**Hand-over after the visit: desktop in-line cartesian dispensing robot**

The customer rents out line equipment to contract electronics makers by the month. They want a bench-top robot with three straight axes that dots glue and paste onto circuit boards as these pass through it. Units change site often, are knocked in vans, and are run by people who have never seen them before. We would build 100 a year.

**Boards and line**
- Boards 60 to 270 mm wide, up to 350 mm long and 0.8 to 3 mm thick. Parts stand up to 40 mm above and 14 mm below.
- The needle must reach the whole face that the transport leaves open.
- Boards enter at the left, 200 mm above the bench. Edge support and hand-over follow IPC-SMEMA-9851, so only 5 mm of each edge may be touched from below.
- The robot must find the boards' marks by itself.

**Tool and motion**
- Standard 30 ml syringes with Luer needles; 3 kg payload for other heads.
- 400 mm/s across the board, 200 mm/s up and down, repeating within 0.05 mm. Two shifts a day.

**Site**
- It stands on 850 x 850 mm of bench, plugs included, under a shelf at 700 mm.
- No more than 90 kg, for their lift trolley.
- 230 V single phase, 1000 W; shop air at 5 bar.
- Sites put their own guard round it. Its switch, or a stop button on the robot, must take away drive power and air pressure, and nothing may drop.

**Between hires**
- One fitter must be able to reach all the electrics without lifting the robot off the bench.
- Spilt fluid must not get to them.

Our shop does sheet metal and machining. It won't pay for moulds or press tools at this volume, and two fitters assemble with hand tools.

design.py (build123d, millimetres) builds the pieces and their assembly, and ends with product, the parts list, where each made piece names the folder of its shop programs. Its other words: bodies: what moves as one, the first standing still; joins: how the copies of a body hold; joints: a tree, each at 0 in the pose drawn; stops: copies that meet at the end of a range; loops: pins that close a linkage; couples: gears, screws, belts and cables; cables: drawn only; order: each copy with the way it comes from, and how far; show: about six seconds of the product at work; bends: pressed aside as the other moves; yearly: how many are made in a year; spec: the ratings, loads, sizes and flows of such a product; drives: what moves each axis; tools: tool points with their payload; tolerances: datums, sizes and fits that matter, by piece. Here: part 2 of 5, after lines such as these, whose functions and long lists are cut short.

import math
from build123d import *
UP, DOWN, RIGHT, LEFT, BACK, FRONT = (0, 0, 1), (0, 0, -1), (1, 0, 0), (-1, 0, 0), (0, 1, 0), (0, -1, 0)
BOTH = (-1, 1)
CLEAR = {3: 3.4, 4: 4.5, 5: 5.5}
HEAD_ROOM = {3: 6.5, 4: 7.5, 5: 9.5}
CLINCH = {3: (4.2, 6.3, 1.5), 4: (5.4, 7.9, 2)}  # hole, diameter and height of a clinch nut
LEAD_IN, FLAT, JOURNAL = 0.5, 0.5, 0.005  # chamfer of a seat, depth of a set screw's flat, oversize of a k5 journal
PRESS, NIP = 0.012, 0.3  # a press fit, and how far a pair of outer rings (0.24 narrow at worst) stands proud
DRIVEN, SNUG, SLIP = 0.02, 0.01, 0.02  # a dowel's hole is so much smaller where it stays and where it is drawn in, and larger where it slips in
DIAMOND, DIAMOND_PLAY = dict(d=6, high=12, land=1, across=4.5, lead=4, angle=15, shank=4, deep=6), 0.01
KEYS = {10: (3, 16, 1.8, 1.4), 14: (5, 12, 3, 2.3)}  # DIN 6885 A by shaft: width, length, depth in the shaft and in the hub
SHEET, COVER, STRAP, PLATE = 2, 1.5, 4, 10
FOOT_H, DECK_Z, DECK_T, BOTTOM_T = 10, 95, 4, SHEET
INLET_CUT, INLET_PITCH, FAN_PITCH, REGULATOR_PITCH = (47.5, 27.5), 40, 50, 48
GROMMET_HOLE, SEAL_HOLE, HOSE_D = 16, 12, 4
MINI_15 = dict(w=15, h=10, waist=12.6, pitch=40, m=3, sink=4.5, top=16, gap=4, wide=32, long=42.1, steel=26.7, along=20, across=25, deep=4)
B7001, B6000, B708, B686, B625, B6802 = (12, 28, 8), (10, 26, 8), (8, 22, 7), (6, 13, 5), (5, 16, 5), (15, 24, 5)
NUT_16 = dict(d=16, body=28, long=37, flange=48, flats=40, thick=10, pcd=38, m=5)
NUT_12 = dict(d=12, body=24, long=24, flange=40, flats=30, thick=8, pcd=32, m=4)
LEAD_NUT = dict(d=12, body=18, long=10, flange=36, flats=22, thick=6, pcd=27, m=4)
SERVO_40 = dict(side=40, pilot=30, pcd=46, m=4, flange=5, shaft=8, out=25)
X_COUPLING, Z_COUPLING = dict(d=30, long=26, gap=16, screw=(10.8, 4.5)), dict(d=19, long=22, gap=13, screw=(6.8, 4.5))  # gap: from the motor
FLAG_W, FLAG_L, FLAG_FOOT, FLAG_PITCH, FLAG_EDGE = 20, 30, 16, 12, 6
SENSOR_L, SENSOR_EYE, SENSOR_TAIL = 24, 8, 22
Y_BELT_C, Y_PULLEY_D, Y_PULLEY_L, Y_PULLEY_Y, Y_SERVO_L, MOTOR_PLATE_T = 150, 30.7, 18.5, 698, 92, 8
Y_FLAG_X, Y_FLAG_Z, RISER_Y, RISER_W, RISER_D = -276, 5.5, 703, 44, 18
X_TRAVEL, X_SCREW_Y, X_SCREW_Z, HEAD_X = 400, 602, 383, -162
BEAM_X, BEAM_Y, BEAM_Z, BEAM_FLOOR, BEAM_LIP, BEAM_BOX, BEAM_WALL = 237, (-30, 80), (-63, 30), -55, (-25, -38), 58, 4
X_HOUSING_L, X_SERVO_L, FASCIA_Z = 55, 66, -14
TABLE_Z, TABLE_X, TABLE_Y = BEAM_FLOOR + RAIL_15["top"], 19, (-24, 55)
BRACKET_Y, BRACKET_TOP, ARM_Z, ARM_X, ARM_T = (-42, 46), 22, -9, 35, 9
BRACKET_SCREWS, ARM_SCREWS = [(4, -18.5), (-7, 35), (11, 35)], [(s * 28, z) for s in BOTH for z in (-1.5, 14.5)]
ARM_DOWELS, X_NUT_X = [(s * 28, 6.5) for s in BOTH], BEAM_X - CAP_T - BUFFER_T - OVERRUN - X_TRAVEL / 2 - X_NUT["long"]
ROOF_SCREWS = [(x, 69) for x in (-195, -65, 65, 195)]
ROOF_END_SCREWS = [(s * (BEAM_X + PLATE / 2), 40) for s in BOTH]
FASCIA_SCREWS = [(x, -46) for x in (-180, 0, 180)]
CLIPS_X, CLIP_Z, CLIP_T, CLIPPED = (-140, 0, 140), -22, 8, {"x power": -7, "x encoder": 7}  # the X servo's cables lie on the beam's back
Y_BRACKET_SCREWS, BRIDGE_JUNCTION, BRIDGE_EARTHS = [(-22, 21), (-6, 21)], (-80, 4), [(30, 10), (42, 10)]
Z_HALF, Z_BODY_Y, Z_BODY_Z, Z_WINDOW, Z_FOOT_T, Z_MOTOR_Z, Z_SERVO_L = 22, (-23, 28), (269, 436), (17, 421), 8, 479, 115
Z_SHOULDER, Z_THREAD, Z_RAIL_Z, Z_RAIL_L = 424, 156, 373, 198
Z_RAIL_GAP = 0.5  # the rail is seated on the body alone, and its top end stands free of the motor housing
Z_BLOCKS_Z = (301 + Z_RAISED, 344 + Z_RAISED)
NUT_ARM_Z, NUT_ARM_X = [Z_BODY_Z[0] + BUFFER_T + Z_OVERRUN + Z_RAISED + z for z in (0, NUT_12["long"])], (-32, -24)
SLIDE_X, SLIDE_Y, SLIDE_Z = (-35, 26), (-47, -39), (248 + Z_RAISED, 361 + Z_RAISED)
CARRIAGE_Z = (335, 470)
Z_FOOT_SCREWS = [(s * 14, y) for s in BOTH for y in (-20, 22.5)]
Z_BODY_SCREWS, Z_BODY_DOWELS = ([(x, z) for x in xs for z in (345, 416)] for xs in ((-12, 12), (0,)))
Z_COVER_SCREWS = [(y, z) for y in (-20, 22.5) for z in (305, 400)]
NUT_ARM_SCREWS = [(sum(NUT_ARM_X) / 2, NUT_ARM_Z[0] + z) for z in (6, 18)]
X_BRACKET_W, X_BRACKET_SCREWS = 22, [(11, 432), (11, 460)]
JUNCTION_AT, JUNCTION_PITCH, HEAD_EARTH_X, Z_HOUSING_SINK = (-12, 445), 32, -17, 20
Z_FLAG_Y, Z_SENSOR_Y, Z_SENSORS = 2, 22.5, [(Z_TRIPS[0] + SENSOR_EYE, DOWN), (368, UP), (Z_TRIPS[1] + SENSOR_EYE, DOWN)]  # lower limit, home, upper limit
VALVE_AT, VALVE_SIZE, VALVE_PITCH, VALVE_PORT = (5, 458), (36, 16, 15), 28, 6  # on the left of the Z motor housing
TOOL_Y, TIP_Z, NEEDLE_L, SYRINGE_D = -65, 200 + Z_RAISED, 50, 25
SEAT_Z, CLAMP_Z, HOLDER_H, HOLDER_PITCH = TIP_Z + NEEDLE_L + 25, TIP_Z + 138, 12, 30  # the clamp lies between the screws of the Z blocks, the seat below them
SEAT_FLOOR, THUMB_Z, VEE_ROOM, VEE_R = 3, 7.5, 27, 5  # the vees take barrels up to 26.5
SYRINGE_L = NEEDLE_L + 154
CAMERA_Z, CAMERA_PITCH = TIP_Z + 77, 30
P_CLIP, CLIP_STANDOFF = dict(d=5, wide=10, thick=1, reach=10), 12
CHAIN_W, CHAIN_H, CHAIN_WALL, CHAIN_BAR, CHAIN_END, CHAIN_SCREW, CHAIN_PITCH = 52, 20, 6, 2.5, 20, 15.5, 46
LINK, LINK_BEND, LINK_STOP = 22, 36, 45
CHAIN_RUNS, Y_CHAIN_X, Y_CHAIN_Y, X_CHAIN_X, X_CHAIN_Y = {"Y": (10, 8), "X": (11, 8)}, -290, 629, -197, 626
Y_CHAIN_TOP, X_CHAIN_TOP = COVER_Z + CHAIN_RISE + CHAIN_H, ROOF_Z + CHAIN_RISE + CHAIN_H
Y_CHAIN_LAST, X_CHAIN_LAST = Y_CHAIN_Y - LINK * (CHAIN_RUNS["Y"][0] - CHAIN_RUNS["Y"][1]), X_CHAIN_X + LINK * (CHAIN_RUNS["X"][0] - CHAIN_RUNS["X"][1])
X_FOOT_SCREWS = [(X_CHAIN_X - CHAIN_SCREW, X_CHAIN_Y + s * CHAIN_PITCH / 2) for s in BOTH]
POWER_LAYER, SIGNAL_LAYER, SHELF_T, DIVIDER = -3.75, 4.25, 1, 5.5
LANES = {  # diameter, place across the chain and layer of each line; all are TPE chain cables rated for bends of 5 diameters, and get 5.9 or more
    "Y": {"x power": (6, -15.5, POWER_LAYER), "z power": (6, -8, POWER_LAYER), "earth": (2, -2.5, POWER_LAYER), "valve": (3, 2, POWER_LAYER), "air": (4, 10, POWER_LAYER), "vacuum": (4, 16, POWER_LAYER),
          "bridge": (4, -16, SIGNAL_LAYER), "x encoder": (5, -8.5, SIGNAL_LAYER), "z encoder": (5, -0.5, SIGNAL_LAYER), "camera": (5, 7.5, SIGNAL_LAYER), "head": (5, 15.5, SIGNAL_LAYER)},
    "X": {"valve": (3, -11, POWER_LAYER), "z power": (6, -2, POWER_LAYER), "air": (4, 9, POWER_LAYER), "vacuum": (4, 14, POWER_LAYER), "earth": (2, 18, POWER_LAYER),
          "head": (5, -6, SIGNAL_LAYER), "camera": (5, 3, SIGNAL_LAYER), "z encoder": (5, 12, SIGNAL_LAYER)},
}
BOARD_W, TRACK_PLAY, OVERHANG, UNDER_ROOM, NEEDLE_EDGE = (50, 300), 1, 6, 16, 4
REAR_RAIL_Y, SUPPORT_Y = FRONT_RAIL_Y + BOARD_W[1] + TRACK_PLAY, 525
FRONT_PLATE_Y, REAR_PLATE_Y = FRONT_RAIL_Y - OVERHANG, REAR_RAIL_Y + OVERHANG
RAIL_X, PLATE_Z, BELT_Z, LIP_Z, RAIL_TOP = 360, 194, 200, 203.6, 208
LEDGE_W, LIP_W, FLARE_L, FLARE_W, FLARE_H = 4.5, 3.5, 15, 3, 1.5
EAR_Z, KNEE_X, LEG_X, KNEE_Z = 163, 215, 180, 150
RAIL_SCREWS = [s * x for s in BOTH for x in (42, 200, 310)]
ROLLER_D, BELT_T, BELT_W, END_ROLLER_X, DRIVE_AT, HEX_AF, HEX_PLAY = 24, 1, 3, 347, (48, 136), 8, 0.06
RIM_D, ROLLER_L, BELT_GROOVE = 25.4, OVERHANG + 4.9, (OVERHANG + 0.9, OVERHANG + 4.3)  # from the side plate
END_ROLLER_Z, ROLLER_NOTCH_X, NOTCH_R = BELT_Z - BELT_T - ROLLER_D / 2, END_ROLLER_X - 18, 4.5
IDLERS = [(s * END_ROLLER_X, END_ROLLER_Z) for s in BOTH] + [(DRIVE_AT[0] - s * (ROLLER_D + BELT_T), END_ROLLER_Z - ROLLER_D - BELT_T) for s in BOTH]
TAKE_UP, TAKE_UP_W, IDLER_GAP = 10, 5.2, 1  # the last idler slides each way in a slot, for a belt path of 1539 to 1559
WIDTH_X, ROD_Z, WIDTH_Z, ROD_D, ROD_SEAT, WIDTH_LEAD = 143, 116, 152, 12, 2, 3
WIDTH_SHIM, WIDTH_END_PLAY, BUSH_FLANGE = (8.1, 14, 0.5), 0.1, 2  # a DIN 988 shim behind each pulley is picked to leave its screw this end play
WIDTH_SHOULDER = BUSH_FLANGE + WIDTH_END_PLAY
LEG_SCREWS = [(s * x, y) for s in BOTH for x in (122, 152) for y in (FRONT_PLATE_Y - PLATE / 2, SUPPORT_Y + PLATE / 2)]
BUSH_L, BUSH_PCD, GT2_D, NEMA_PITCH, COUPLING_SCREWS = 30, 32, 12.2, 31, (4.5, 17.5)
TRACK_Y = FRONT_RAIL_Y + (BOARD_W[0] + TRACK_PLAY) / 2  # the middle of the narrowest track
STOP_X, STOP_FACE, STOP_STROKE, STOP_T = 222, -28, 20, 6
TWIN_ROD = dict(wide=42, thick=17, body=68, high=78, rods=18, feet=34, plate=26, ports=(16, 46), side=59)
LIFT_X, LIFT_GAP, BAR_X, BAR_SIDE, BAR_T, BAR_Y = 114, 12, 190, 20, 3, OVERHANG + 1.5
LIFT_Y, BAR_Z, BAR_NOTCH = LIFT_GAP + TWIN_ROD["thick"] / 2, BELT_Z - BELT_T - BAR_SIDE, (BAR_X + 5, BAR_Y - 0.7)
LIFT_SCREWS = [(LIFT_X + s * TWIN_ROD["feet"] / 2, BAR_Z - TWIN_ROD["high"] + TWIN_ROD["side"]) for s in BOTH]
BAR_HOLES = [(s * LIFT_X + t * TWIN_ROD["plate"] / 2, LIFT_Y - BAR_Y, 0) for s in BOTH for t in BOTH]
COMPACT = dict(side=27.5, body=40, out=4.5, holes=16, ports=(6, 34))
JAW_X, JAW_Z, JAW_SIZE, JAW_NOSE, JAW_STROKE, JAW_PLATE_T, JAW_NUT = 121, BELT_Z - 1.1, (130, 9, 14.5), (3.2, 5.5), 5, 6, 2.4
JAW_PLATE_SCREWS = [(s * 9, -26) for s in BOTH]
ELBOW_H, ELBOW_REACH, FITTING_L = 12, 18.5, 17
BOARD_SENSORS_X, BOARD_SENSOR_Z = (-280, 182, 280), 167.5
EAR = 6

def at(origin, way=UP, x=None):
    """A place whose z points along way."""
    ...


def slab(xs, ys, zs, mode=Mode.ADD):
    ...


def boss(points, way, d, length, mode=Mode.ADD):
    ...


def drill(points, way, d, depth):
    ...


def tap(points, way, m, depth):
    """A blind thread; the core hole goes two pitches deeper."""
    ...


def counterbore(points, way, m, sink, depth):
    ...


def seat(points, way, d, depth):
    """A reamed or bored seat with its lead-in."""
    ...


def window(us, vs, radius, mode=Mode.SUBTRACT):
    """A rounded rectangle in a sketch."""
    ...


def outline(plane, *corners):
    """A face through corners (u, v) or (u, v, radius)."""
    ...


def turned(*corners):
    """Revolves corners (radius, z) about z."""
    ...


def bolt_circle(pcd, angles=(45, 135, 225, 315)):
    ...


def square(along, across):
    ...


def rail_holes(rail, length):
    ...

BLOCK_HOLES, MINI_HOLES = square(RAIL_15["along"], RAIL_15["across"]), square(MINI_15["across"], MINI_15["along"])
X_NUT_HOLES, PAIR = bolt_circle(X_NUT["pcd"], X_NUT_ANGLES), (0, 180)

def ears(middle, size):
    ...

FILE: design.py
def make_x_nut_bracket():
    """Holds the nut, and reaches out over the front cover to carry the head."""
    (front, back), neck, low = BRACKET_Y, BRACKET_Y[0] + ARM_T, TABLE_Z + PLATE
    with BuildPart() as bracket:
        extrude(outline(Plane.XY.offset(low), (-ARM_X, front), (ARM_X, front), (ARM_X, neck), (TABLE_X, neck, 7.5), (TABLE_X, back), (X_NUT_X, back), (X_NUT_X, neck, 7.5), (-ARM_X, neck)), BRACKET_TOP - low)
        slab((-ARM_X, ARM_X), (front, TABLE_Y[0]), (low, ARM_Z), Mode.SUBTRACT)
        drill([(-TABLE_X, 0, 0)], RIGHT, NUT_16["body"] + 0.6, 2 * TABLE_X)
        tap([(X_NUT_X, y, z) for y, z in X_NUT_HOLES], RIGHT, 5, 12)
        counterbore([(x, y, BRACKET_TOP) for x, y in BRACKET_SCREWS], DOWN, 5, 8, BRACKET_TOP - low)
        drill([(x, front, z) for x, z in ARM_SCREWS], BACK, 5, ARM_T + 1)
        seat([(x, front, z) for x, z in ARM_DOWELS], BACK, 4 - DRIVEN, ARM_T + 1)
        tap([(s * FLAG_PITCH / 2, back, ARM_Z + FLAG_EDGE) for s in BOTH], FRONT, 3, 6)
    return bracket.part


def make_x_top_cover():
    with BuildPart() as cover:
        with BuildSketch():
            window((-BEAM_X - PLATE, BEAM_X + PLATE), BEAM_Y, 2, Mode.ADD)
        extrude(amount=SHEET)
        drill([(x, y, 0) for x, y in ROOF_SCREWS + ROOF_END_SCREWS], UP, 3.8, SHEET)
        drill([(x, y - X_SCREW_Y, 0) for x, y in X_FOOT_SCREWS], UP, CLINCH[3][0], SHEET)
    return cover.part


def make_x_front_cover():
    with BuildPart() as cover:
        with BuildSketch(Plane.XZ):
            window((-BEAM_X, BEAM_X), (BEAM_Z[0], FASCIA_Z), 2, Mode.ADD)
        extrude(amount=COVER)
        drill([(x, 0, z) for x, z in FASCIA_SCREWS], FRONT, 3.8, COVER)
    return cover.part


def make_y_chain_bracket():
    """x from the outer face of the idle end plate."""
    top, t, end = Y_CHAIN_TOP - X_SCREW_Z, STRAP, Y_CHAIN_LAST + CHAIN_END + 1 - X_SCREW_Y
    x = Y_CHAIN_X + BEAM_X + PLATE
    with BuildPart() as bracket:
        extrude(outline(Plane.XZ.offset(-end), (0, 14), (0, top + t, 2 * t), (x - CHAIN_W / 2 - 2, top + t), (x - CHAIN_W / 2 - 2, top), (-t, top, t), (-t, 14)), end - BEAM_Y[0])
        drill([(0, y, z) for y, z in Y_BRACKET_SCREWS], LEFT, CLEAR[4], t)
        drill([(x + s * CHAIN_PITCH / 2, Y_CHAIN_LAST + CHAIN_SCREW - X_SCREW_Y, top) for s in BOTH], UP, CLEAR[3], t)
    return bracket.part


# ---------------------------------------------------------------- head

def make_carriage_plate():
    a, b = X_SCREW_Z + ARM_Z, X_SCREW_Z + BRACKET_TOP
    half = [(Z_HALF, CARRIAGE_Z[0], 2), (Z_HALF, a, 6), (ARM_X, a, 2), (ARM_X, b, 2), (Z_HALF, b, 6), (Z_HALF, CARRIAGE_Z[1], 2)]
    with BuildPart() as plate:
        extrude(outline(Plane.XZ, *half, *[(-x, z, r) for x, z, r in half[::-1]]), -PLATE)
        counterbore([(x, 0, X_SCREW_Z + z) for x, z in ARM_SCREWS], BACK, 5, 5.5, PLATE)
        counterbore([(x, PLATE, z) for x, z in Z_BODY_SCREWS], FRONT, 5, 5.5, PLATE)
        seat([(x, PLATE, X_SCREW_Z + z) for x, z in ARM_DOWELS], FRONT, 4 + SLIP, PLATE)
        seat([(x, 0, z) for x, z in Z_BODY_DOWELS], BACK, 4 + SLIP, PLATE)
        drill([(x, 0, z) for x, z in X_BRACKET_SCREWS], BACK, 4, PLATE)
        drill([(JUNCTION_AT[0], 0, JUNCTION_AT[1] + s * JUNCTION_PITCH / 2) for s in BOTH], BACK, 3, PLATE)
        tap([(HEAD_EARTH_X, PLATE / 2, CARRIAGE_Z[1])], DOWN, 4, 9)
    return plate.part


def make_x_chain_bracket():
    """y from the back of the carriage plate."""
    t, top, y = STRAP, X_CHAIN_TOP, X_CHAIN_Y - X_SCREW_Y - BRACKET_Y[0]
    low = X_BRACKET_SCREWS[0][1] - 10
    with BuildPart() as bracket:
        extrude(outline(Plane.YZ, (0, low), (0, top + t, 2 * t), (y + CHAIN_W / 2 + 2, top + t), (y + CHAIN_W / 2 + 2, top), (t, top, t), (t, low)), X_BRACKET_W)
        drill([(x, 0, z) for x, z in X_BRACKET_SCREWS], BACK, CLEAR[4], t)
        drill([(X_CHAIN_LAST - CHAIN_SCREW - HEAD_X, y + s * CHAIN_PITCH / 2, top) for s in BOTH], UP, CLEAR[3], t)
    return bracket.part


Z_RAIL_HOLES = [(0, Z_BODY_Y[0], Z_RAIL_Z + z) for z in rail_holes(MINI_15, Z_RAIL_L)[:-1]]


def make_z_body():
    """A fork: the nut runs between the wall that carries the rail and the wall that is screwed to the carriage."""
    low, high = Z_BODY_Z
    with BuildPart() as body:
        slab((-Z_HALF, Z_HALF), Z_BODY_Y, Z_BODY_Z)
        with BuildSketch(Plane.YZ):
            window((-Z_WINDOW[0], Z_WINDOW[0]), (low - 20, Z_WINDOW[1]), 5.5, Mode.ADD)
        extrude(amount=Z_HALF, both=True, mode=Mode.SUBTRACT)
        seat([(0, 0, high)], DOWN, B708[1], high - Z_SHOULDER)
        drill([(0, 0, high)], DOWN, 18, high - Z_WINDOW[1])
        tap([(x, y, high) for x, y in bolt_circle(SERVO_40["pcd"])], DOWN, 4, 9)
        tap([(x, y, low) for x, y in Z_FOOT_SCREWS], UP, 3, 7)
        tap([(Z_HALF, y, z) for y, z in Z_COVER_SCREWS], LEFT, 3, 6)
        tap([(-Z_HALF, Z_SENSOR_Y, z) for z, _ in Z_SENSORS], RIGHT, 3, 5)
        drill(Z_RAIL_HOLES, BACK, 3, 8)
        drill([(x, Z_BODY_Y[1], z) for x, z in Z_BODY_SCREWS], FRONT, 5, 13)
        seat([(x, Z_BODY_Y[1], z) for x, z in Z_BODY_DOWELS], FRONT, 4 - DRIVEN, 13)
    return body.part


def make_z_end_plate():
    with BuildPart() as foot:
        slab((-Z_HALF, Z_HALF), (Z_BODY_Y[0] - 2, Z_BODY_Y[1]), (0, Z_FOOT_T))
        seat([(0, 0, 0)], UP, B686[1], Z_FOOT_T)
        counterbore([(x, y, 0) for x, y in Z_FOOT_SCREWS], UP, 3, 3.5, Z_FOOT_T)
    return foot.part


def make_z_motor_housing():
    """Centred by the upper bearing; it stands clear of the body, so that its screws, tightened crosswise to 1.5 N m, clamp the outer rings."""
    high = Z_MOTOR_Z - Z_BODY_Z[1]
    with BuildPart() as housing:
        slab((-Z_HALF, Z_HALF), (Z_BODY_Y[0] + Z_RAIL_GAP, -Z_BODY_Y[0]), (NIP, high))
        fillet(housing.edges().filter_by(Axis.Z), 2)
        seat([(0, 0, NIP)], UP, B708[1], Z_SHOULDER + 2 * B708[2] - Z_BODY_Z[1] - NIP)
        drill([(0, 0, 0)], UP, 20, high)
        drill([(0, 0, high)], DOWN, 24, high - 5)
        seat([(0, 0, high)], DOWN, SERVO_40["pilot"], 3.5)
        drill([(x, y, 0) for x, y in bolt_circle(SERVO_40["pcd"], (45, 225))], UP, CLEAR[4], high)
        counterbore([(x, y, high) for x, y in bolt_circle(SERVO_40["pcd"], (135, 315))], DOWN, 4, Z_HOUSING_SINK, high)
        tap([(-Z_HALF, VALVE_AT[0], VALVE_AT[1] + s * VALVE_PITCH / 2 - Z_BODY_Z[1]) for s in BOTH], RIGHT, 3, 7)
        drill([(-Z_HALF, -Z_COUPLING["screw"][0], high - Z_COUPLING["gap"] - Z_COUPLING["screw"][1])], RIGHT, 5.5, 16)  # key hole over the coupling's clamp screw
    return housing.part


def make_z_cover():
    with BuildPart() as cover:
        with BuildSketch(Plane.YZ):
            window((Z_BODY_Y[0] - 1, Z_BODY_Y[1] - 0.5), Z_BODY_Z, 2, Mode.ADD)
        extrude(amount=COVER)
        drill([(0, y, z) for y, z in Z_COVER_SCREWS], RIGHT, CLEAR[3], COVER)
    return cover.part


def make_z_nut_arm():
    (a, b), high, w = NUT_ARM_X, NUT_ARM_Z[1] - NUT_ARM_Z[0], NUT_12["flats"] / 2
    with BuildPart() as arm:
        extrude(outline(Plane.XY, (a, SLIDE_Y[1]), (b, SLIDE_Y[1]), (b, -w, 5.5), (20, -w, 2), (20, w, 2), (a, w, 2)), high)
        drill([(0, 0, 0)], UP, NUT_12["body"] + 0.4, high)
        tap([(x, y, high) for x, y in bolt_circle(NUT_12["pcd"], PAIR)], DOWN, 4, 10)
        tap([(x, SLIDE_Y[1], z - NUT_ARM_Z[0]) for x, z in NUT_ARM_SCREWS], BACK, 4, 10)
        tap([(a, Z_FLAG_Y, high / 2 + s * FLAG_PITCH / 2) for s in BOTH], RIGHT, 3, 6)
    return arm.part


def make_z_slide():
    """The tool plate: syringe holders in front, the camera on its right edge."""
    front, t = SLIDE_Y[0], SLIDE_Y[1] - SLIDE_Y[0]
    with BuildPart() as slide:
        extrude(outline(Plane.XZ.offset(-front), (-24, SLIDE_Z[0], 3), (SLIDE_X[1], SLIDE_Z[0], 3), (SLIDE_X[1], SLIDE_Z[1], 3), (SLIDE_X[0], SLIDE_Z[1], 3),
                        (SLIDE_X[0], NUT_ARM_Z[0] - 4, 6), (-24, NUT_ARM_Z[0] - 24, 8)), -t)
        counterbore([(u, front, z + v) for z in Z_BLOCKS_Z for u, v in MINI_HOLES], BACK, 3, 3.3, t)
        counterbore([(x, front, z) for x, z in NUT_ARM_SCREWS], BACK, 4, 4.5, t)
        counterbore([(s * HOLDER_PITCH / 2, front + t, z + HOLDER_H / 2) for s in BOTH for z in (SEAT_Z, CLAMP_Z)], FRONT, 4, 4.5, t)
        tap([(SLIDE_X[1], front + t / 2, CAMERA_Z + s * CAMERA_PITCH / 2) for s in BOTH], LEFT, 3, 7)
    return slide.part


def syringe_holder(floor):
    """On the syringe's axis; a thumb screw presses the barrel into a 90 degree vee."""
    back, apex, side = SLIDE_Y[0] - TOOL_Y, SYRINGE_D / math.sqrt(2), VEE_ROOM / 2 / math.sqrt(2)
    with BuildPart() as holder:
        extrude(outline(Plane.XY, (19, back), (19, -21, 12), (-19, -21, 12), (-19, back)), HOLDER_H)
        drill([(0, apex - 2 * side, floor)], UP, VEE_ROOM, HOLDER_H)
        extrude(outline(Plane.XY.offset(floor), (0, 0), (side, apex - side), (0, apex, VEE_R), (-side, apex - side)), HOLDER_H, mode=Mode.SUBTRACT)
        tap([(s * HOLDER_PITCH / 2, back, HOLDER_H / 2) for s in BOTH], FRONT, 4, 10)
        drill([(0, 0, THUMB_Z)], FRONT, 4, 22)
    return holder.part


def make_syringe_seat():
    with BuildPart() as part:
        add(syringe_holder(SEAT_FLOOR))
        drill([(0, 0, 0)], UP, 21, SEAT_FLOOR)
    return part.part


def make_syringe_clamp():
    return syringe_holder(0)


# ---------------------------------------------------------------- conveyor

def conveyor_plate(*lower):
    """A side plate from y = 0 to -PLATE, with its idler and rail threads; lower: the outline between its knees."""
    ear = [(KNEE_X, EAR_Z, 10), (RAIL_X, EAR_Z, 8), (RAIL_X, PLATE_Z)]
    with BuildPart() as plate:
        extrude(outline(Plane.XZ, *ear, *[(-c[0], *c[1:]) for c in ear[::-1]], *lower), PLATE)
        drill([(x, 0, z) for x, z in IDLERS[:-1]], FRONT, 5, PLATE)
        with BuildSketch(Plane.XZ):
            with Locations(IDLERS[-1]):
                SlotCenterToCenter(2 * TAKE_UP, TAKE_UP_W)
        extrude(amount=PLATE, mode=Mode.SUBTRACT)
        drill([(x, 0, z) for x, z in LIFT_SCREWS], FRONT, 3, PLATE)
        tap([(x, -PLATE / 2, PLATE_Z) for x in RAIL_SCREWS], DOWN, 4, 9)
        drill([(DRIVE_AT[0], 0, DRIVE_AT[1])], FRONT, 22, PLATE)
    return plate.part


def width_seats(y, way):
    """Seats of the guide rods and of the width screws' bushes in a plate that stands on the deck."""
    seat([(s * WIDTH_X, y, ROD_Z) for s in BOTH], way, ROD_D, ROD_SEAT)
    drill([(s * WIDTH_X, y, ROD_Z) for s in BOTH], way, CLEAR[5], PLATE)
    seat([(s * WIDTH_X, y, WIDTH_Z) for s in BOTH], way, 12, PLATE)
    tap([(x, y + way[1] * PLATE / 2, DECK_Z) for x, _ in LEG_SCREWS[::2]], UP, 5, 10)


def make_front_plate():
    with BuildPart() as plate:
        add(conveyor_plate((-LEG_X, KNEE_Z, 6), (-LEG_X, DECK_Z), (LEG_X, DECK_Z), (LEG_X, KNEE_Z, 6)))
        with BuildSketch(Plane.XZ):
            window((-112, 24), (106, 154), 6, Mode.ADD)
            window((73, 112), (106, 152), 6, Mode.ADD)
        extrude(amount=PLATE, mode=Mode.SUBTRACT)
        seat([(DRIVE_AT[0], 0, DRIVE_AT[1])], FRONT, B6802[1] - PRESS, B6802[2])
        drill([(x - 6.5, 0, BOARD_SENSOR_Z) for x in BOARD_SENSORS_X], FRONT, 3, PLATE)
        width_seats(0, FRONT)
    return plate.part


def make_rear_plate():
    low = DECK_Z + 4
    with BuildPart() as plate:
        add(conveyor_plate((-164, KNEE_Z, 6), (-164, low, 4), (-122, low, 4), (-122, 154, 6), (26, 154, 6), (26, 118, 10), (70, 118, 10), (70, 154, 6), (122, 154, 6), (122, low, 4), (164, low, 4), (164, KNEE_Z, 6)))
        seat([(DRIVE_AT[0], -PLATE, DRIVE_AT[1])], BACK, B6802[1] - PRESS, B6802[2])
        drill([(JAW_X + x, 0, JAW_Z + z) for x, z in JAW_PLATE_SCREWS], FRONT, 4, PLATE)
        for s in BOTH:
            seat([(s * WIDTH_X, 0, ROD_Z)], FRONT, 21, PLATE)
            drill([(s * WIDTH_X, 0, WIDTH_Z)], FRONT, LEAD_NUT["body"] + 0.5, PLATE)
            drill([(s * WIDTH_X + u, 0, z + v) for z, holes in ((ROD_Z, bolt_circle(BUSH_PCD, PAIR)), (WIDTH_Z, bolt_circle(LEAD_NUT["pcd"], PAIR))) for u, v in holes], FRONT, 4, PLATE)
    return plate.part


def make_rear_support():
    x, z = DRIVE_AT
    with BuildPart() as plate:
        with BuildSketch(Plane.XZ):
            add(outline(Plane.XY, (-LEG_X, DECK_Z), (LEG_X, DECK_Z), (LEG_X, EAR_Z, 8), (-LEG_X, EAR_Z, 8)))
            window((-112, 14), (106, 150), 6)
        extrude(amount=-PLATE)
        width_seats(0, BACK)
        seat([(x, PLATE, z)], FRONT, 22, PLATE)  # NEMA 17 pilot
        counterbore([(x + u, 0, z + v) for u, v in square(NEMA_PITCH, NEMA_PITCH)], BACK, 3, 3.5, PLATE)
    return plate.part


def rail_flare(side):
    """What the lead-in at one end takes off the guide face and the lip's underside (IPC-SMEMA-9851)."""
    start, end, lip = side * (RAIL_X - FLARE_L), side * RAIL_X, LIP_Z - PLATE_Z
    with BuildPart() as flare:
        extrude(outline(Plane.XY, (start, OVERHANG), (end, OVERHANG - FLARE_W), (end, 2 * OVERHANG), (start, 2 * OVERHANG)), lip + FLARE_H)
        extrude(outline(Plane.XZ, (start, 0), (end, 0), (end, lip + FLARE_H), (start, lip)), -2 * OVERHANG, mode=Mode.INTERSECT)
    return flare.part


def make_front_rail():
    """The belt slides on the ledge and on the lift bar; the lip is the datum of the board's height. y and z from the side plate's edge."""
    ledge, lip, high, y = BELT_Z - BELT_T - PLATE_Z, LIP_Z - PLATE_Z, RAIL_TOP - PLATE_Z, OVERHANG
    with BuildPart() as rail:
        extrude(outline(Plane.YZ, (-PLATE, 0), (y + LEDGE_W, 0), (y + LEDGE_W, ledge, 0.3), (y, ledge), (y, lip), (y + LIP_W, lip, 0.3), (y + LIP_W, high, 1), (-PLATE, high, 1)), RAIL_X, both=True)
        with BuildSketch():
            window((-BAR_NOTCH[0], BAR_NOTCH[0]), (BAR_NOTCH[1], 30), NOTCH_R, Mode.ADD)
            for s in BOTH:
                window((s * ROLLER_NOTCH_X, s * (RAIL_X + 20)), (0, 30), NOTCH_R, Mode.ADD)
        extrude(amount=ledge + BELT_T, mode=Mode.SUBTRACT)
        add([rail_flare(s) for s in BOTH], mode=Mode.SUBTRACT)
        counterbore([(x, -PLATE / 2, high) for x in RAIL_SCREWS], DOWN, 4, 5.5, high)
    return rail.part


JAW_NOTCH = [(JAW_SIZE[0] / 2 + 0.5 + x, y) for x, y in ((0, -PLATE), (0, OVERHANG - 1.5), (6, OVERHANG + 1.5))]  # one wall, with the lead-in for the board's corner


def make_rear_rail():
    """Notched under its lip for the jaw that squares the board against the front rail."""
    with BuildPart() as rail:
        add(make_front_rail())
        extrude(outline(Plane.XY, *[(s * x - JAW_X, y) for s in BOTH for x, y in JAW_NOTCH[::s]]), LIP_Z - PLATE_Z, mode=Mode.SUBTRACT)
    return rail.part


def roller_rim(start):
    """Corners of a rim with the belt's groove; z from the side plate."""
    (a, b), r, rim = BELT_GROOVE, ROLLER_D / 2, RIM_D / 2
    return [(rim, start), (rim, a), (r, a), (r, b), (rim, b), (rim, ROLLER_L)]


def make_idler():
    face = IDLER_GAP - LEAD_IN
    with BuildPart() as idler:
        turned((6.5, face), *roller_rim(face), (6.5, ROLLER_L))
        seat([(0, 0, face)], UP, B625[1] - PRESS, B625[2] + LEAD_IN)
    return idler.part


def make_drive_pulley():
    """z from the face of its side plate; the hub runs in a 6802 bearing and takes a circlip."""
    hub = (B6802[0] + PRESS) / 2  # m5
    with BuildPart() as pulley:
        turned((0, -8.5), (hub - 0.5, -8.5), (hub, -8), (hub, -6.3), (7.15, -6.3), (7.15, -5), (hub, -5), (hub, 0), (8.7, 0), (8.7, 0.5), *roller_rim(0.5), (0, ROLLER_L))
        with BuildSketch():
            RegularPolygon((HEX_AF + HEX_PLAY) / 2, 6, major_radius=False)
        extrude(amount=ROLLER_L, both=True, mode=Mode.SUBTRACT)
    return pulley.part


HEX_SHAFT_Y = (FRONT_PLATE_Y - PLATE + 1, SUPPORT_Y - 15)


def make_hexagon_shaft():
    long = HEX_SHAFT_Y[1] - HEX_SHAFT_Y[0]
    with BuildPart() as shaft:
        with BuildSketch():
            RegularPolygon(HEX_AF / 2, 6, major_radius=False)
        extrude(amount=long - 11)
        turned((0, long - 11), (3, long - 11), (3, long - 0.5), (2.5, long), (0, long))
    return shaft.part


def make_clamp_plate():  # on the clamp cylinder's axis
    with BuildPart() as plate:
        with BuildSketch(Plane.XZ):
            window((-16, 16), (-33, COMPACT["side"] / 2), 3, Mode.ADD)
            window((-4, 4), (-4.5, 30), 3.5)  # the rod drops in with its jaw on
        extrude(amount=-JAW_PLATE_T)
        drill([(x, 0, z) for x, z in square(COMPACT["holes"], COMPACT["holes"])], BACK, 3, JAW_PLATE_T)
        drill([(x, 0, z) for x, z in JAW_PLATE_SCREWS], BACK, CLEAR[4], JAW_PLATE_T)
    return plate.part


def make_clamp_jaw():  # long, so that it squares the board; its nose passes over the belt
    long, high, deep = JAW_SIZE
    with BuildPart() as jaw:
        Box(*JAW_SIZE, align=(Align.CENTER, Align.CENTER, Align.MIN))
        slab((-long, long), (-high, high / 2 - JAW_NOSE[0]), (deep - JAW_NOSE[1], deep), Mode.SUBTRACT)
        tap([(0, 0, 0)], UP, 3, 6)
    return jaw.part


def make_lift_bar():  # an angle under the belt, which raises the board's edge against the lip; drilled to fit either side
    with BuildPart() as bar:
        extrude(outline(Plane.YZ, (0, 0), (BAR_SIDE, 0), (BAR_SIDE, BAR_T), (BAR_T, BAR_T), (BAR_T, BAR_SIDE), (0, BAR_SIDE)), BAR_X, both=True)
        drill(BAR_HOLES, UP, CLEAR[3], BAR_T)
    return bar.part


def make_board_stop():  # lowered, it leaves the room under the board free
    with BuildPart() as stop:
        slab((STOP_FACE, 20), (-8, 8), (0, STOP_T))
        slab((STOP_FACE, STOP_FACE + 6), (-8, 8), (STOP_T, BELT_Z - UNDER_ROOM - DECK_Z - TWIN_ROD["high"]))
        drill([(s * TWIN_ROD["plate"] / 2, 0, 0) for s in BOTH], UP, CLEAR[3], STOP_T)
    return stop.part


# ---------------------------------------------------------------- bought parts

def hexagon(across, z0, z1, mode=Mode.ADD):
    with BuildSketch(Plane.XY.offset(z0)) as sketch:
        RegularPolygon(across / 2, 6, major_radius=False)
    extrude(sketch.sketch, z1 - z0, mode=mode)


def make_screw(kind, m, length):
    shank = [(0, -length), (0.38 * m, -length), (m / 2, 0.12 * m - length), (m / 2, 0)]
    with BuildPart() as screw:
        if kind == "Cap":  # ISO 4762
            r, key = {3: (2.75, 2.5), 4: (3.5, 3), 5: (4.25, 4)}[m]
            turned(*shank, (r, 0), (r, 0.9 * m), (0.9 * r, m), (0, m))
            hexagon(key, 0.45 * m, m, Mode.SUBTRACT)
        elif kind == "Button":  # ISO 7380
            turned(*shank, (0.95 * m, 0), (0.95 * m, 0.55 * m, 0.47 * m), (0, 0.55 * m))
            hexagon({3: 2, 4: 2.5, 5: 3}[m], 0.22 * m, m, Mode.SUBTRACT)
        else:  # ISO 4026
            turned(*shank, (0, 0))
            hexagon(m / 2, -0.45 * m, 0, Mode.SUBTRACT)
    return screw.part


def make_ring(bore, outside, high):
    with BuildPart() as ring:
        turned((bore / 2, 0), (outside / 2, 0), (outside / 2, high), (bore / 2, high))
    return ring.part


def make_bearing(bore, outside, wide):
    race, balls = bore + 0.32 * (outside - bore), bore + 0.7 * (outside - bore)
    with BuildPart() as inner:
        boss([(0, 0, 0)], UP, race, wide)
        boss([(0, 0, wide / 4)], UP, balls, wide / 2)
        drill([(0, 0, 0)], UP, bore, wide)
    with BuildPart() as outer:
        add(make_ring(race + 0.6, outside, wide))
        chamfer(outer.edges().filter_by(GeomType.CIRCLE).sort_by(SortBy.RADIUS)[-2:], 0.3)
        drill([(0, 0, wide / 4 - 0.02)], UP, balls + 0.04, wide / 2 + 0.04)
    return inner.part, outer.part


def make_circlip(groove, outside):  # DIN 471
    with BuildPart() as clip:
        add(make_ring(groove, outside, 1))
        slab((0, outside), (-0.6, 0.6), (0, 1), Mode.SUBTRACT)
        lugs = [(groove / 2 + 1.5, s * 2.4, 0) for s in BOTH]
        boss(lugs, UP, 3.4, 1)
        drill(lugs, UP, 1.5, 1)
    return clip.part


def make_inverted_circlip(groove, outside):  # type AV, for a DIN 471 groove: with no lugs outside, it opens inside the side plate's bore
    with BuildPart() as clip:
        add(make_ring(groove, outside, 1))
        slab((0, outside), (-0.6, 0.6), (0, 1), Mode.SUBTRACT)
        with PolarLocations((groove + outside) / 4, 2, -15, 30, endpoint=True):
            Hole(1.3 / 2)
    return clip.part


def make_nut(thread, across, high, nose=0):
    with BuildPart() as nut:
        hexagon(across, nose, high)
        boss([(0, 0, 0)], UP, across - 0.2, high)
        drill([(0, 0, 0)], UP, thread, high)
    return nut.part


def make_clinch_nut(m):
    hole, d, high = CLINCH[m]
    with BuildPart() as nut:
        turned((m / 2, -0.9), (hole / 2, -0.9), (hole / 2, 0), (d / 2, 0), (d / 2, high), (m / 2, high))
    return nut.part


LUG_T, LUG_END = 0.8, (12, 0, 2)


def make_earth_lug():
    with BuildPart() as lug:
        add(make_ring(4.3, 8, LUG_T))
        slab((3, 8), (-1.5, 1.5), (0, LUG_T))
        boss([LUG_END], LEFT, 3.6, 7)
    return lug.part


def make_standoff(m, across, high, stud):
    with BuildPart() as standoff:
        hexagon(across, 0, high)
        boss([(0, 0, 0)], DOWN, m, stud)
        drill([(0, 0, high)], DOWN, m, 2 * m)
    return standoff.part


def rail_section(rail, play):
    w, n, h = rail["w"] / 2 + play, rail["waist"] / 2 + play, rail["h"]
    half = [(w, -play), (w, h * 0.45), (n, h * 0.58), (n, h * 0.68), (w, h * 0.8), (w, h * 0.95 + play), (w - h * 0.05, h + play)]
    return outline(Plane.YZ, *half, *[(-y, z) for y, z in half[::-1]])


def make_rail(rail, length):
    with BuildPart() as part:
        extrude(rail_section(rail, 0), length / 2, both=True)
        counterbore([(x, 0, rail["h"]) for x in rail_holes(rail, length)], DOWN, rail["m"], rail["sink"], rail["h"])
    return part.part


def make_block(rail):
    w = rail["wide"] / 2
    with BuildPart() as block:
        slab((-rail["steel"] / 2, rail["steel"] / 2), (-w, w), (rail["gap"], rail["top"]))
        slab((-rail["long"] / 2, rail["long"] / 2), (0.5 - w, w - 0.5), (rail["gap"], rail["top"] - 1))  # end caps and seals
        extrude(rail_section(rail, 0.05), rail["long"], both=True, mode=Mode.SUBTRACT)
        drill([(x, y, rail["top"]) for x, y in square(rail["along"], rail["across"])], DOWN, rail["m"], rail["deep"])
    return block.part


def make_key(shaft, chamfered=True):
    wide, long, *_ = KEYS[shaft]
    with BuildPart() as key:
        with BuildSketch():
            SlotOverall(long, wide)
        extrude(amount=wide)
        if chamfered:
            chamfer(key.edges().filter_by(Axis.Z, reverse=True), {3: 0.2, 5: 0.3}[wide])
    return key.part


def keyseat(shaft, z):
    """The middle of its floor, in a shaft along z; it opens toward -y."""
    return at((0, KEYS[shaft][2] - shaft / 2, z), FRONT, UP)


def make_shaft(start, *steps, flats=(), keys=()):
    """Steps (diameter, z where it ends) along z, flats (diameter, from, to) toward +x, and keyseats (diameter, middle)."""
    with BuildPart() as shaft:
        for d, end in steps:
            boss([(0, 0, start)], UP, d, end - start)
            start = end
        ends = shaft.edges().filter_by(GeomType.CIRCLE).sort_by(Axis.Z)
        chamfer([ends[0], ends[-1]], 0.4)
        for d, *zs in flats:
            slab((d / 2 - FLAT, d), (-d, d), zs, Mode.SUBTRACT)
        for d, z in keys:
            with Locations(keyseat(d, z)):
                add(make_key(d, chamfered=False), mode=Mode.SUBTRACT)
    return shaft.part

def make_diamond_pin():
    """The shank lies below z = 0; the head seats on its shoulder, and bears only on its two lands, toward x."""
    r, high, land, lead = DIAMOND["d"] / 2, DIAMOND["high"], DIAMOND["land"] / 2, DIAMOND["lead"]
    shank, low = DIAMOND["shank"] / 2, -DIAMOND["deep"]
    half = [(r, -land), (r, land), (0, DIAMOND["across"] / 2)]
    with BuildPart() as pin:
        turned((0, low), (shank - LEAD_IN, low), (shank, low + LEAD_IN), (shank, 0), (r, 0), (r, high - lead), (r - lead * math.tan(math.radians(DIAMOND["angle"])), high), (0, high))
        with BuildSketch():
            Circle(2 * r)
            Polygon(*half, *[(-x, -y) for x, y in half], align=None, mode=Mode.SUBTRACT)
        extrude(amount=high, mode=Mode.SUBTRACT)
    return pin.part


def make_ball_screw_16(thread, drive_end, **cuts):
    return make_shaft(-drive_end, (10, -23), (12, 0), (16, thread), (10 + JOURNAL, thread + 8), (9.6, thread + 9.1), (10, thread + 10.5), **cuts)


def make_flanged_nut(nut, angles=(0, 45, 135, 180, 225, 315)):
    """Its flange seats on z = 0."""
    with BuildPart() as part:
        boss([(0, 0, 0)], DOWN, nut["flange"], nut["thick"])
        Box(nut["flange"], nut["flats"], 2 * nut["thick"], mode=Mode.INTERSECT)
        boss([(0, 0, 0)], UP, nut["body"], nut["long"])
        chamfer(part.edges().sort_by(Axis.Z)[-1], 0.8)
        drill([(0, 0, nut["long"])], DOWN, nut["d"], nut["long"] + nut["thick"])
        drill([(x, y, 0) for x, y in bolt_circle(nut["pcd"], angles)], DOWN, CLEAR[nut["m"]], nut["thick"])
    return part.part


def servo_plugs(servo, length):
    """Middles of the outer faces of the power and the encoder socket."""
    return [(0, 0.72 * servo["side"], -22), (servo["side"] / 4, 0.72 * servo["side"], 10 - length)]


def make_servo(servo, length, **cuts):
    """Case and shaft; the flange's face lies on z = 0."""
    side, corners = servo["side"], bolt_circle(servo["pcd"])
    with BuildPart() as case:
        slab((1 - side / 2, side / 2 - 1), (1 - side / 2, side / 2 - 1), (-length, 0))
        chamfer(case.edges().filter_by(Axis.Z), 7)
        chamfer(case.edges().group_by(Axis.Z)[0], 1.5)
        with BuildSketch():
            RectangleRounded(side, side, 3)
        extrude(amount=-servo["flange"])
        with BuildSketch(Plane.XY.offset(20 - length)):  # seam of the encoder's cap
            Rectangle(side, side)
            Rectangle(side - 3, side - 3, mode=Mode.SUBTRACT)
        extrude(amount=0.8, mode=Mode.SUBTRACT)
        for x, y, z in servo_plugs(servo, length):
            slab((x - side / 7, x + side / 20 + 2), (0, y), (z - 7, z + 7))
        boss([(0, 0, 0)], UP, servo["pilot"] - 0.04, 2.5)
        drill([(x, y, 0) for x, y in corners], DOWN, CLEAR[servo["m"]], servo["flange"])
        drill([(x, y, -servo["flange"]) for x, y in corners], DOWN, HEAD_ROOM[servo["m"]] + 0.3, length)
        drill([(0, 0, 3)], DOWN, servo["shaft"] + 0.1, 40)
    return case.part, make_shaft(-36.9, (servo["shaft"], servo["out"]), **cuts)


def make_stepper():  # NEMA 17
    with BuildPart() as case:
        slab((-21.15, 21.15), (-21.15, 21.15), (-40, 0))
        chamfer(case.edges().filter_by(Axis.Z), 4.5)
        boss([(0, 0, 0)], UP, 21.96, 2)
        drill([(x, y, 0) for x, y in square(NEMA_PITCH, NEMA_PITCH)], DOWN, 3, 4.5)
        drill([(0, 0, 2)], DOWN, 5.1, 32)
    return case.part, make_shaft(-29.9, (5, 24), flats=[(5, 9, 24)])


def make_set_screw_coupling():
    with BuildPart() as coupling:
        turned((2.5, 0), (8, 0), (8, 22), (3, 22), (3, 12.5), (2.5, 12.5))
        for z, s in ((9.5, 1), (12.5, -1)):
            slab((-8, 8), (s * -2, s * 8), (z - 0.4, z + 0.4), Mode.SUBTRACT)
        drill([(0, 0, z) for z in COUPLING_SCREWS], RIGHT, 4, 8)
    return coupling.part


def make_coupling(size, motor_bore, screw_bore):
    outside, long, (off, end) = size["d"], size["long"], size["screw"]
    with BuildPart() as coupling:
        boss([(0, 0, 0)], UP, outside, long)
        drill([(0, 0, 0)], UP, motor_bore, long / 2 + 1.5)
        drill([(0, 0, long)], DOWN, screw_bore, long / 2 - 1.5)
        for z, s in ((long / 2 - 1.5, 1), (long / 2 + 1.5, -1)):
            slab((-outside, outside), (s * -2, s * outside), (z - 0.4, z + 0.4), Mode.SUBTRACT)
        drill([(off, outside / 2, z) for z in (end, long - end)], FRONT, 3, outside * 0.4)  # clamp screws
    return coupling.part


def make_timing_pulley(d, bore, face, flange, hub_d, hub_l, m):  # teeth not drawn
    with BuildPart() as pulley:
        boss([(0, 0, 0)], UP, hub_d, hub_l)
        boss([(0, 0, hub_l + 1)], UP, d, face)
        boss([(0, 0, hub_l), (0, 0, hub_l + 1 + face)], UP, flange, 1)
        drill([(0, 0, 0)], UP, bore, hub_l + face + 2)
        drill([(0, 0, hub_l / 2)], RIGHT, m, hub_d)
    return pulley.part


def make_keyed_pulley(bore):  # one set screw on the key and one on the flat, both below the teeth, which aren't drawn
    wide, _, _, deep = KEYS[bore]
    with BuildPart() as pulley:
        boss([(0, 0, 0)], UP, Y_PULLEY_D, Y_PULLEY_L)
        boss([(0, 0, 0), (0, 0, Y_PULLEY_L - 1)], UP, 36, 1)
        drill([(0, 0, 0)], UP, bore, Y_PULLEY_L)
        slab((-wide / 2, wide / 2), (-bore / 2 - deep, 0), (0, Y_PULLEY_L), Mode.SUBTRACT)
        for way in (RIGHT, FRONT):
            drill([(0, 0, Y_PULLEY_L / 2)], way, 4, Y_PULLEY_D)
    return pulley.part


def make_timing_belt(d, centres, wide, back):
    with BuildPart() as belt:
        with BuildSketch():
            with Locations((centres / 2, 0)):
                SlotCenterToCenter(centres, d + 2 * back)
                SlotCenterToCenter(centres, d + 0.04, mode=Mode.SUBTRACT)
        extrude(amount=wide)
    return belt.part


def make_edge_belt():
    """Round both end rollers, over the snub idlers and under the drive pulley."""
    def loop(grow):
        r, snub, (x, z) = ROLLER_D / 2 + grow, ROLLER_D / 2 + BELT_T - grow, DRIVE_AT
        e, top, low, round_ = END_ROLLER_X + r, END_ROLLER_Z + r, END_ROLLER_Z - r, r - 0.01
        return outline(Plane.XZ, (e, top, round_), (-e, top, round_), (-e, low, round_), (x - r, low, snub), (x - r, z - r, round_), (x + r, z - r, round_), (x + r, low, snub), (e, low, round_))
    with BuildPart() as belt:
        extrude(loop(BELT_T), BELT_W / 2, both=True)
        extrude(loop(0), BELT_W, both=True, mode=Mode.SUBTRACT)
    return belt.part


def make_chain_link(long=LINK, eye=True, pin=True):
    """Eyes at the origin, pins at x = long; it bends toward +y. Without its eyes or its pins it is an end bracket."""
    r, w, lap = CHAIN_H / 2, CHAIN_W / 2, CHAIN_WALL / 2 + 0.1
    with BuildPart() as link:
        slab((0, long), (-r, r), (w - CHAIN_WALL, w))
        for there, x, z, s in ((eye, 0, w - CHAIN_WALL, 1), (pin, long, w, -1)):
            if there:
                boss([(x, 0, w)], DOWN, CHAIN_H, CHAIN_WALL)
                drill([(x, 0, z)], (0, 0, s), CHAIN_H + 0.5, lap)
                extrude(outline(Plane.XY.offset(z), (x, 0), (x, CHAIN_H), (x + s * CHAIN_H, CHAIN_H)), s * lap, mode=Mode.SUBTRACT)
        if eye:
            drill([(0, 0, w)], DOWN, 6.2, lap)
        else:
            slab((0, 2 * (long - CHAIN_SCREW)), (CHAIN_BAR - r, r), (0, w), Mode.SUBTRACT)
            drill([(long - CHAIN_SCREW, -r, CHAIN_PITCH / 2)], BACK, CLEAR[3], CHAIN_H)
        if pin:
            boss([(long, 0, w)], DOWN, 6, lap)
        else:
            drill([(CHAIN_SCREW, -r, CHAIN_PITCH / 2)], BACK, 3, 7)
        mirror(about=Plane.XY)
        slab((1, long - 1), (-r, CHAIN_BAR - r), (CHAIN_WALL - w, w - CHAIN_WALL))
        if eye and pin:
            slab((5, long - 5), (r - CHAIN_BAR, r), (CHAIN_WALL - w, w - CHAIN_WALL))
            slab((8, long - 8), (0, SHELF_T), (CHAIN_WALL - w, w - CHAIN_WALL))
            slab((8, long - 8), (CHAIN_BAR - r, 0), (-DIVIDER - SHELF_T / 2, SHELF_T / 2 - DIVIDER))
    return link.part


def make_proximity_sensor():  # senses over its +x end
    with BuildPart() as sensor:
        slab((-SENSOR_L / 2, SENSOR_L / 2), (-4, 4), (0, 8.5))
        drill([(0, 0, 0)], UP, CLEAR[3], 8.5)
        drill([(0, 0, 4)], UP, 6, 8.5)
    return sensor.part


def make_board_sensor():  # reaches in under the belt, and looks up beside the lift bar
    eye = TRACK_Y - FRONT_PLATE_Y
    with BuildPart() as sensor:
        slab((-10, 5), (0, 7), (-4.5, 4.5))
        slab((-3, 5), (0, eye + 6), (-4.5, 4.5))
        boss([(1, eye, 4.5)], UP, 6, 1)
        drill([(-6.5, 0, 0)], BACK, CLEAR[3], 8)
    return sensor.part


def make_junction_box():
    with BuildPart() as box:
        slab((-20, 20), (-9, 9), (0, 16))
        counterbore([(s * JUNCTION_PITCH / 2, 0, 16) for s in BOTH], DOWN, 3, 10, 16)
    return box.part


def make_camera():
    with BuildPart() as camera:
        slab((0, 14), (-11, 27), (-26, 26))
        fillet(camera.edges().filter_by(Axis.X), 3)
        boss([(7, 8, -26)], DOWN, 12, 5)
        boss([(7, 8 + s * 11.5, -26) for s in BOTH], DOWN, 8, 2)  # lamps
        counterbore([(14, 0, s * CAMERA_PITCH / 2) for s in BOTH], LEFT, 3, 7.5, 14)
    return camera.part


def make_dispensing_valve():
    """Pressure and vacuum come in at +y, and the syringe's hose leaves at -y"""
    long, wide, high = VALVE_SIZE
    with BuildPart() as valve:
        slab((-long / 2, long / 2), (-wide / 2, wide / 2), (0, high))
        fillet(valve.edges().filter_by(Axis.Z), 1.5)
        counterbore([(s * VALVE_PITCH / 2, 0, high) for s in BOTH], DOWN, 3, high - 6, high)
        drill([(s * VALVE_PORT, wide / 2, high / 2) for s in BOTH], FRONT, HOSE_D, wide / 2 + 2)
        drill([(0, -wide / 2, high / 2)], BACK, HOSE_D, wide / 2)
        drill([(-VALVE_PORT, 0, high / 2)], RIGHT, 2, 2 * VALVE_PORT)
    return valve.part


def make_syringe():
    """A 30 ml barrel with its Luer lock needle and air adapter; z from the needle's tip."""
    r, hub, shoulder = SYRINGE_D / 2, NEEDLE_L, SEAT_Z + SEAT_FLOOR - TIP_Z
    with BuildPart() as syringe:
        turned((0.4, 0), (0.7, 0), (0.7, hub), (2.5, hub + 2), (3.5, hub + 10), (5, hub + 10), (5, hub + 17), (9.5, hub + 23), (9.5, shoulder), (r, shoulder),
               (r, hub + 136), (17, hub + 136), (17, hub + 145), (4, hub + 145), (4, SYRINGE_L),
               (2, SYRINGE_L), (2, hub + 138), (r - 1.3, hub + 138), (r - 1.3, shoulder + 3), (1.5, hub + 17), (0.4, hub + 2))
    return syringe.part


def make_thumb_screw():
    with BuildPart() as screw:
        boss([(0, 0, 0)], UP, 4, 12)
        with BuildSketch(Plane.XY.offset(12)):
            Circle(6)
            with PolarLocations(6, 16):
                Circle(0.5, mode=Mode.SUBTRACT)
        extrude(amount=4)
    return screw.part


def make_knob():
    with BuildPart() as knob:
        with BuildSketch(Plane.XY.offset(8)):
            Circle(12)
            with PolarLocations(13, 12):
                Circle(2, mode=Mode.SUBTRACT)
        extrude(amount=12)
        boss([(0, 0, 0)], UP, 20, 8)
        drill([(0, 0, 0)], UP, 8, 15)
        drill([(0, 0, 4)], RIGHT, 4, 10)
    return knob.part


def make_linear_bush():
    with BuildPart() as bush:
        boss([(0, 0, 0)], DOWN, 42, 6)
        Box(42, 26, 12, mode=Mode.INTERSECT)
        boss([(0, 0, PLATE)], DOWN, 20.98, BUSH_L)
        drill([(0, 0, PLATE)], DOWN, ROD_D + 0.04, BUSH_L)
        drill([(x, y, 0) for x, y in bolt_circle(BUSH_PCD, PAIR)], DOWN, CLEAR[4], 6)
    return bush.part


def make_stop_collar():
    with BuildPart() as collar:
        add(make_ring(ROD_D - 0.02, 28, 11))
        slab((-0.75, 0.75), (0, 14), (0, 11), Mode.SUBTRACT)
        drill([(4, 10, 5.5)], RIGHT, 3, 10)  # clamp screw
    return collar.part


def make_flanged_bush():
    with BuildPart() as bush:
        turned((4.02, -BUSH_FLANGE), (8, -BUSH_FLANGE), (8, 0), (6.01, 0), (6.01, 8), (4.02, 8))
    return bush.part


SPAN, PULLEY_ROOM = SUPPORT_Y - FRONT_PLATE_Y, 18.5
ROD_L = SPAN + 2 * ROD_SEAT


def make_guide_rod():
    with BuildPart() as rod:
        add(make_shaft(0, (ROD_D - 0.02, ROD_L)))
        drill([(0, 0, 0)], UP, 5, 12)
        drill([(0, 0, ROD_L)], DOWN, 5, 12)
    return rod.part


def make_width_screw(front_end, *flats):
    return make_shaft(-front_end, (8, WIDTH_SHOULDER), (12, SPAN - PULLEY_ROOM), (8, SPAN + 9), flats=[(8, SPAN - PULLEY_ROOM + 0.5, SPAN - PULLEY_ROOM + 7), *flats])


def make_twin_rod_cylinder():
    """Body, and both rods with their end plate; the ports face +x."""
    w, t, top, high = TWIN_ROD["wide"] / 2, TWIN_ROD["thick"] / 2, TWIN_ROD["body"], TWIN_ROD["high"]
    pistons, feet = [(s * TWIN_ROD["rods"] / 2, 0, 16) for s in BOTH], [s * TWIN_ROD["feet"] / 2 for s in BOTH]
    with BuildPart() as body:
        slab((-w, w), (-t, t), (0, top))
        drill(pistons, UP, 6.1, top)
        drill(pistons, UP, 10.1, 8 + STOP_STROKE)
        drill([(x, 0, 0) for x in feet], UP, 3, 7)
        drill([(w, 0, z) for z in TWIN_ROD["ports"]], LEFT, 5, 4.5)
        for s in BOTH:
            counterbore([(x, s * t, TWIN_ROD["side"]) for x in feet], (0, -s, 0), 3, 3.5, t)
    with BuildPart() as rods:
        slab((0.5 - w, w - 0.5), (0.5 - t, t - 0.5), (high - 8, high))
        boss(pistons, UP, 6, high - 20)
        boss(pistons, UP, 10, 8)
        drill([(s * TWIN_ROD["plate"] / 2, 0, high) for s in BOTH], DOWN, 3, 7)
    return body.part, rods.part


def make_compact_cylinder():
    """Body and rod; the front face lies on z = 0 and the ports face +x."""
    side, long, out = COMPACT["side"], COMPACT["body"], COMPACT["out"]
    with BuildPart() as body:
        with BuildSketch():
            RectangleRounded(side, side, 2.75)
        extrude(amount=-long)
        drill([(0, 0, -26)], UP, 6.1, 26)
        drill([(0, 0, -26)], UP, 12.1, 7 + JAW_STROKE)
        drill([(x, y, 0) for x, y in square(COMPACT["holes"], COMPACT["holes"])], DOWN, 3.3, long)
        drill([(side / 2, 0, -z) for z in COMPACT["ports"]], LEFT, 5, 4.5)
    with BuildPart() as rod:
        add(make_shaft(-26, (12, -19), (6, out)))
        drill([(0, 0, out)], DOWN, 3, 8)
    return body.part, rod.part


def make_flow_control():
    """An elbow with a throttle screw; the tube goes in from +x."""
    with BuildPart() as elbow:
        boss([(0, 0, 0)], DOWN, 5, 4)
        hexagon(8, 0, 4)
        boss([(0, 0, 4)], UP, 10.5, ELBOW_H + 1.5)
        boss([(0, 0, ELBOW_H)], UP, 6, 12)
        boss([(0, 0, ELBOW_H)], RIGHT, 9.5, ELBOW_REACH)
        drill([(0, 0, -4)], UP, 2.5, ELBOW_H + 4)
        drill([(-2, 0, ELBOW_H)], RIGHT, 4, ELBOW_REACH + 2)
    return elbow.part


def make_push_in_fitting():
    with BuildPart() as fitting:
        boss([(0, 0, 0)], DOWN, 5, 4)
        hexagon(10, 0, FITTING_L - 4)
        boss([(0, 0, 0)], UP, 9, FITTING_L)
        drill([(0, 0, -4)], UP, 2.5, 8)
        drill([(0, 0, 4)], UP, HOSE_D, FITTING_L)
    return fitting.part


def make_button(thread, collar, collar_h, head, head_h, rise, deep):
    """Barrel, head, ring nut and contact block of a panel button; the panel's face lies on z = 0."""
    stem = 0.8 * thread
    with BuildPart() as barrel:
        turned((0, -13), (thread / 2, -13), (thread / 2, 0), (collar / 2, 0), (collar / 2, collar_h, 1.2), (stem / 2, collar_h), (stem / 2, -4), (0, -4))
    with BuildPart() as knob:
        turned((0, 0), (stem / 2, 0), (stem / 2, rise - head_h), (head / 2, rise - head_h), (head / 2, rise, 0.45 * min(head_h, head - thread + 3)), (0, rise))
    with BuildPart() as nut:
        add(make_ring(thread, thread + 7, 5))
        with PolarLocations(thread / 2 + 3.5, 12):
            Cylinder(1.2, 10, mode=Mode.SUBTRACT)
    with BuildPart() as contacts:
        slab((-collar / 2, collar / 2), (-collar / 2, collar / 2), (-19, -9))
        drill([(0, 0, -9)], DOWN, thread, 4)
        for s in BOTH:
            slab((s * 0.2, s * collar / 3), (-0.64 * collar, 0.64 * collar), (-deep, -19))
        drill([(x, y, -deep) for x, y in square(collar / 3, 0.9 * collar)], UP, 4.5, 4)
    return barrel.part, knob.part, nut.part, contacts.part


def make_unit(long, wide, high, fins=0):
    """A cased unit with two fixing ears and a row of plugs or ports on top"""
    with BuildPart() as unit:
        slab((-long / 2, long / 2), (-wide / 2, wide / 2), (0, high - 6))
        fillet(unit.edges().filter_by(Axis.Z), 2)
        slab((-10, 10), (-wide / 2 - 2 * EAR + 1, wide / 2 + 2 * EAR - 1), (0, 3))
        slab((3 - long / 2, long / 2 - 3), (-6, 6), (0, high))
        drill([(x, 0, high) for x in range(-10 * int(long / 20 - 0.7), int(long / 2 - 6), 10)], DOWN, 7, 4)
        drill([(x, y, 0) for x, y in ears((0, 0), (long, wide))], UP, 4, 3)
        for k in range(fins):
            slab((8 - long / 2, long / 2 - 8), (-12 - 7 * k, -16 - 7 * k), (high - 18, high), Mode.SUBTRACT)
    return unit.part


def make_inlet():
    (w, h) = INLET_CUT
    with BuildPart() as inlet:
        slab((-25.7, 25.7), (-15.5, 15.5), (0, 3))
        slab((-6, 6), (-25, 25), (0, 3))
        slab((0.8 - w / 2, w / 2 - 0.8), (0.8 - h / 2, h / 2 - 0.8), (-28, 0))
        slab((-21, -4), (-11.5, 11.5), (-14, 3), Mode.SUBTRACT)
        for x, y in ((-14, -7), (-14, 7), (-10, 0)):
            slab((x - 2, x + 2), (y - 1, y + 1), (-14, 0))
        slab((10, 21), (-9, 9), (3, 7))  # rocker
        drill([(0, s * INLET_PITCH / 2, 0) for s in BOTH], UP, CLEAR[3], 3)
    return inlet.part


def make_fan():
    with BuildPart() as fan:
        with BuildSketch():
            RectangleRounded(60, 60, 4)
            Circle(28.5, mode=Mode.SUBTRACT)
        extrude(amount=25)
        boss([(0, 0, 1)], UP, 31, 24)
        slab((-29, 29), (-2, 2), (22, 25))
        with PolarLocations(21, 7):
            with Locations(Location((0, 0, 11), (50, 0, 0))):
                Box(13, 20, 1)
        drill([(x, y, 0) for x, y in square(FAN_PITCH, FAN_PITCH)], UP, 4, 8)
    return fan.part


def make_socket():
    with BuildPart() as socket:
        turned((0, -14), (6, -14), (6, 0), (8.5, 0), (8.5, 3), (7.5, 3), (7.5, 13), (5.5, 13), (5.5, 5), (4, 5), (4, 12), (0, 12))
    return socket.part


def make_regulator():
    with BuildPart() as regulator:
        slab((-29, 29), (-8, 8), (0, 3))
        slab((-18, 18), (-18, 14), (0, 30))
        boss([(0, 14, 16)], BACK, 24, 22)  # knob
        boss([(0, -18, 16)], FRONT, 12, 12)  # 6 mm push-in inlet
        boss([(0, 0, 0)], DOWN, 11, 14)
        drill([(0, 0, -14)], UP, 6, 33)
        drill([(0, -30, 16)], BACK, 6, 30)
        drill([(s * REGULATOR_PITCH / 2, 0, 0) for s in BOTH], UP, CLEAR[3], 3)
    return regulator.part


def make_foot():
    with BuildPart() as foot:
        turned((0, 0), (20, 0, 2), (20, FOOT_H), (5, FOOT_H), (5, FOOT_H + 22), (0, FOOT_H + 22))
    return foot.part


def make_grommet(hole, bore):
    r = hole / 2
    with BuildPart() as grommet:
        turned((bore / 2, -1.5), (r + 2, -1.5), (r + 2, 0), (r, 0), (r, DECK_T), (r + 0.7, DECK_T), (r - 0.5, DECK_T + 2), (bore / 2, DECK_T + 2))
    return grommet.part


def make_cable_clip():
    with BuildPart() as clip:
        slab((-5, 5), (-13, 13), (0, CLIP_T))
        fillet(clip.edges().filter_by(Axis.X).group_by(Axis.Z)[-1], 3)
        for name, y in CLIPPED.items():
            d = LANES["Y"][name][0]
            drill([(-5, y, d / 2)], RIGHT, d, 10)
            slab((-5, 5), (y - d / 2, y + d / 2), (0, d / 2), Mode.SUBTRACT)
        drill([(0, 0, 0)], UP, CLEAR[3], CLIP_T)
    return clip.part


P_CLIP_EYE = (P_CLIP["reach"], 0, P_CLIP["d"] / 2 + P_CLIP["thick"])


def make_p_clip():  # on its screw's axis; the cable runs along y
    (x, _, z), w = P_CLIP_EYE, P_CLIP["wide"] / 2
    with BuildPart() as clip:
        slab((-w, x), (-w, w), (0, 2 * P_CLIP["thick"]))
        boss([(x, -w, z)], BACK, 2 * z, 2 * w)
        drill([(x, -w, z)], BACK, P_CLIP["d"], 2 * w)
        drill([(0, 0, 0)], UP, CLEAR[3], z)
    return clip.part


def make_riser_bush():
    with BuildPart() as bush:
        for grow, z, high, mode in ((2, 0, -1.5, Mode.ADD), (0, 0, DECK_T, Mode.ADD), (-1.2, -2, 2 * DECK_T, Mode.SUBTRACT)):
            with BuildSketch(Plane.XY.offset(z)):
                window((-RISER_W / 2 - grow, RISER_W / 2 + grow), (-RISER_D / 2 - grow, RISER_D / 2 + grow), 4 + grow, Mode.ADD)
            extrude(amount=high, mode=mode)
    return bush.part


def make_cable_sleeve(hole, long):
    r = hole / 2
    with BuildPart() as sleeve:
        turned((r - 2, 1), (r + 1.25, 1), (r + 1.25, 0), (r, 0), (r, -long), (r - 2, -long))
    return sleeve.part
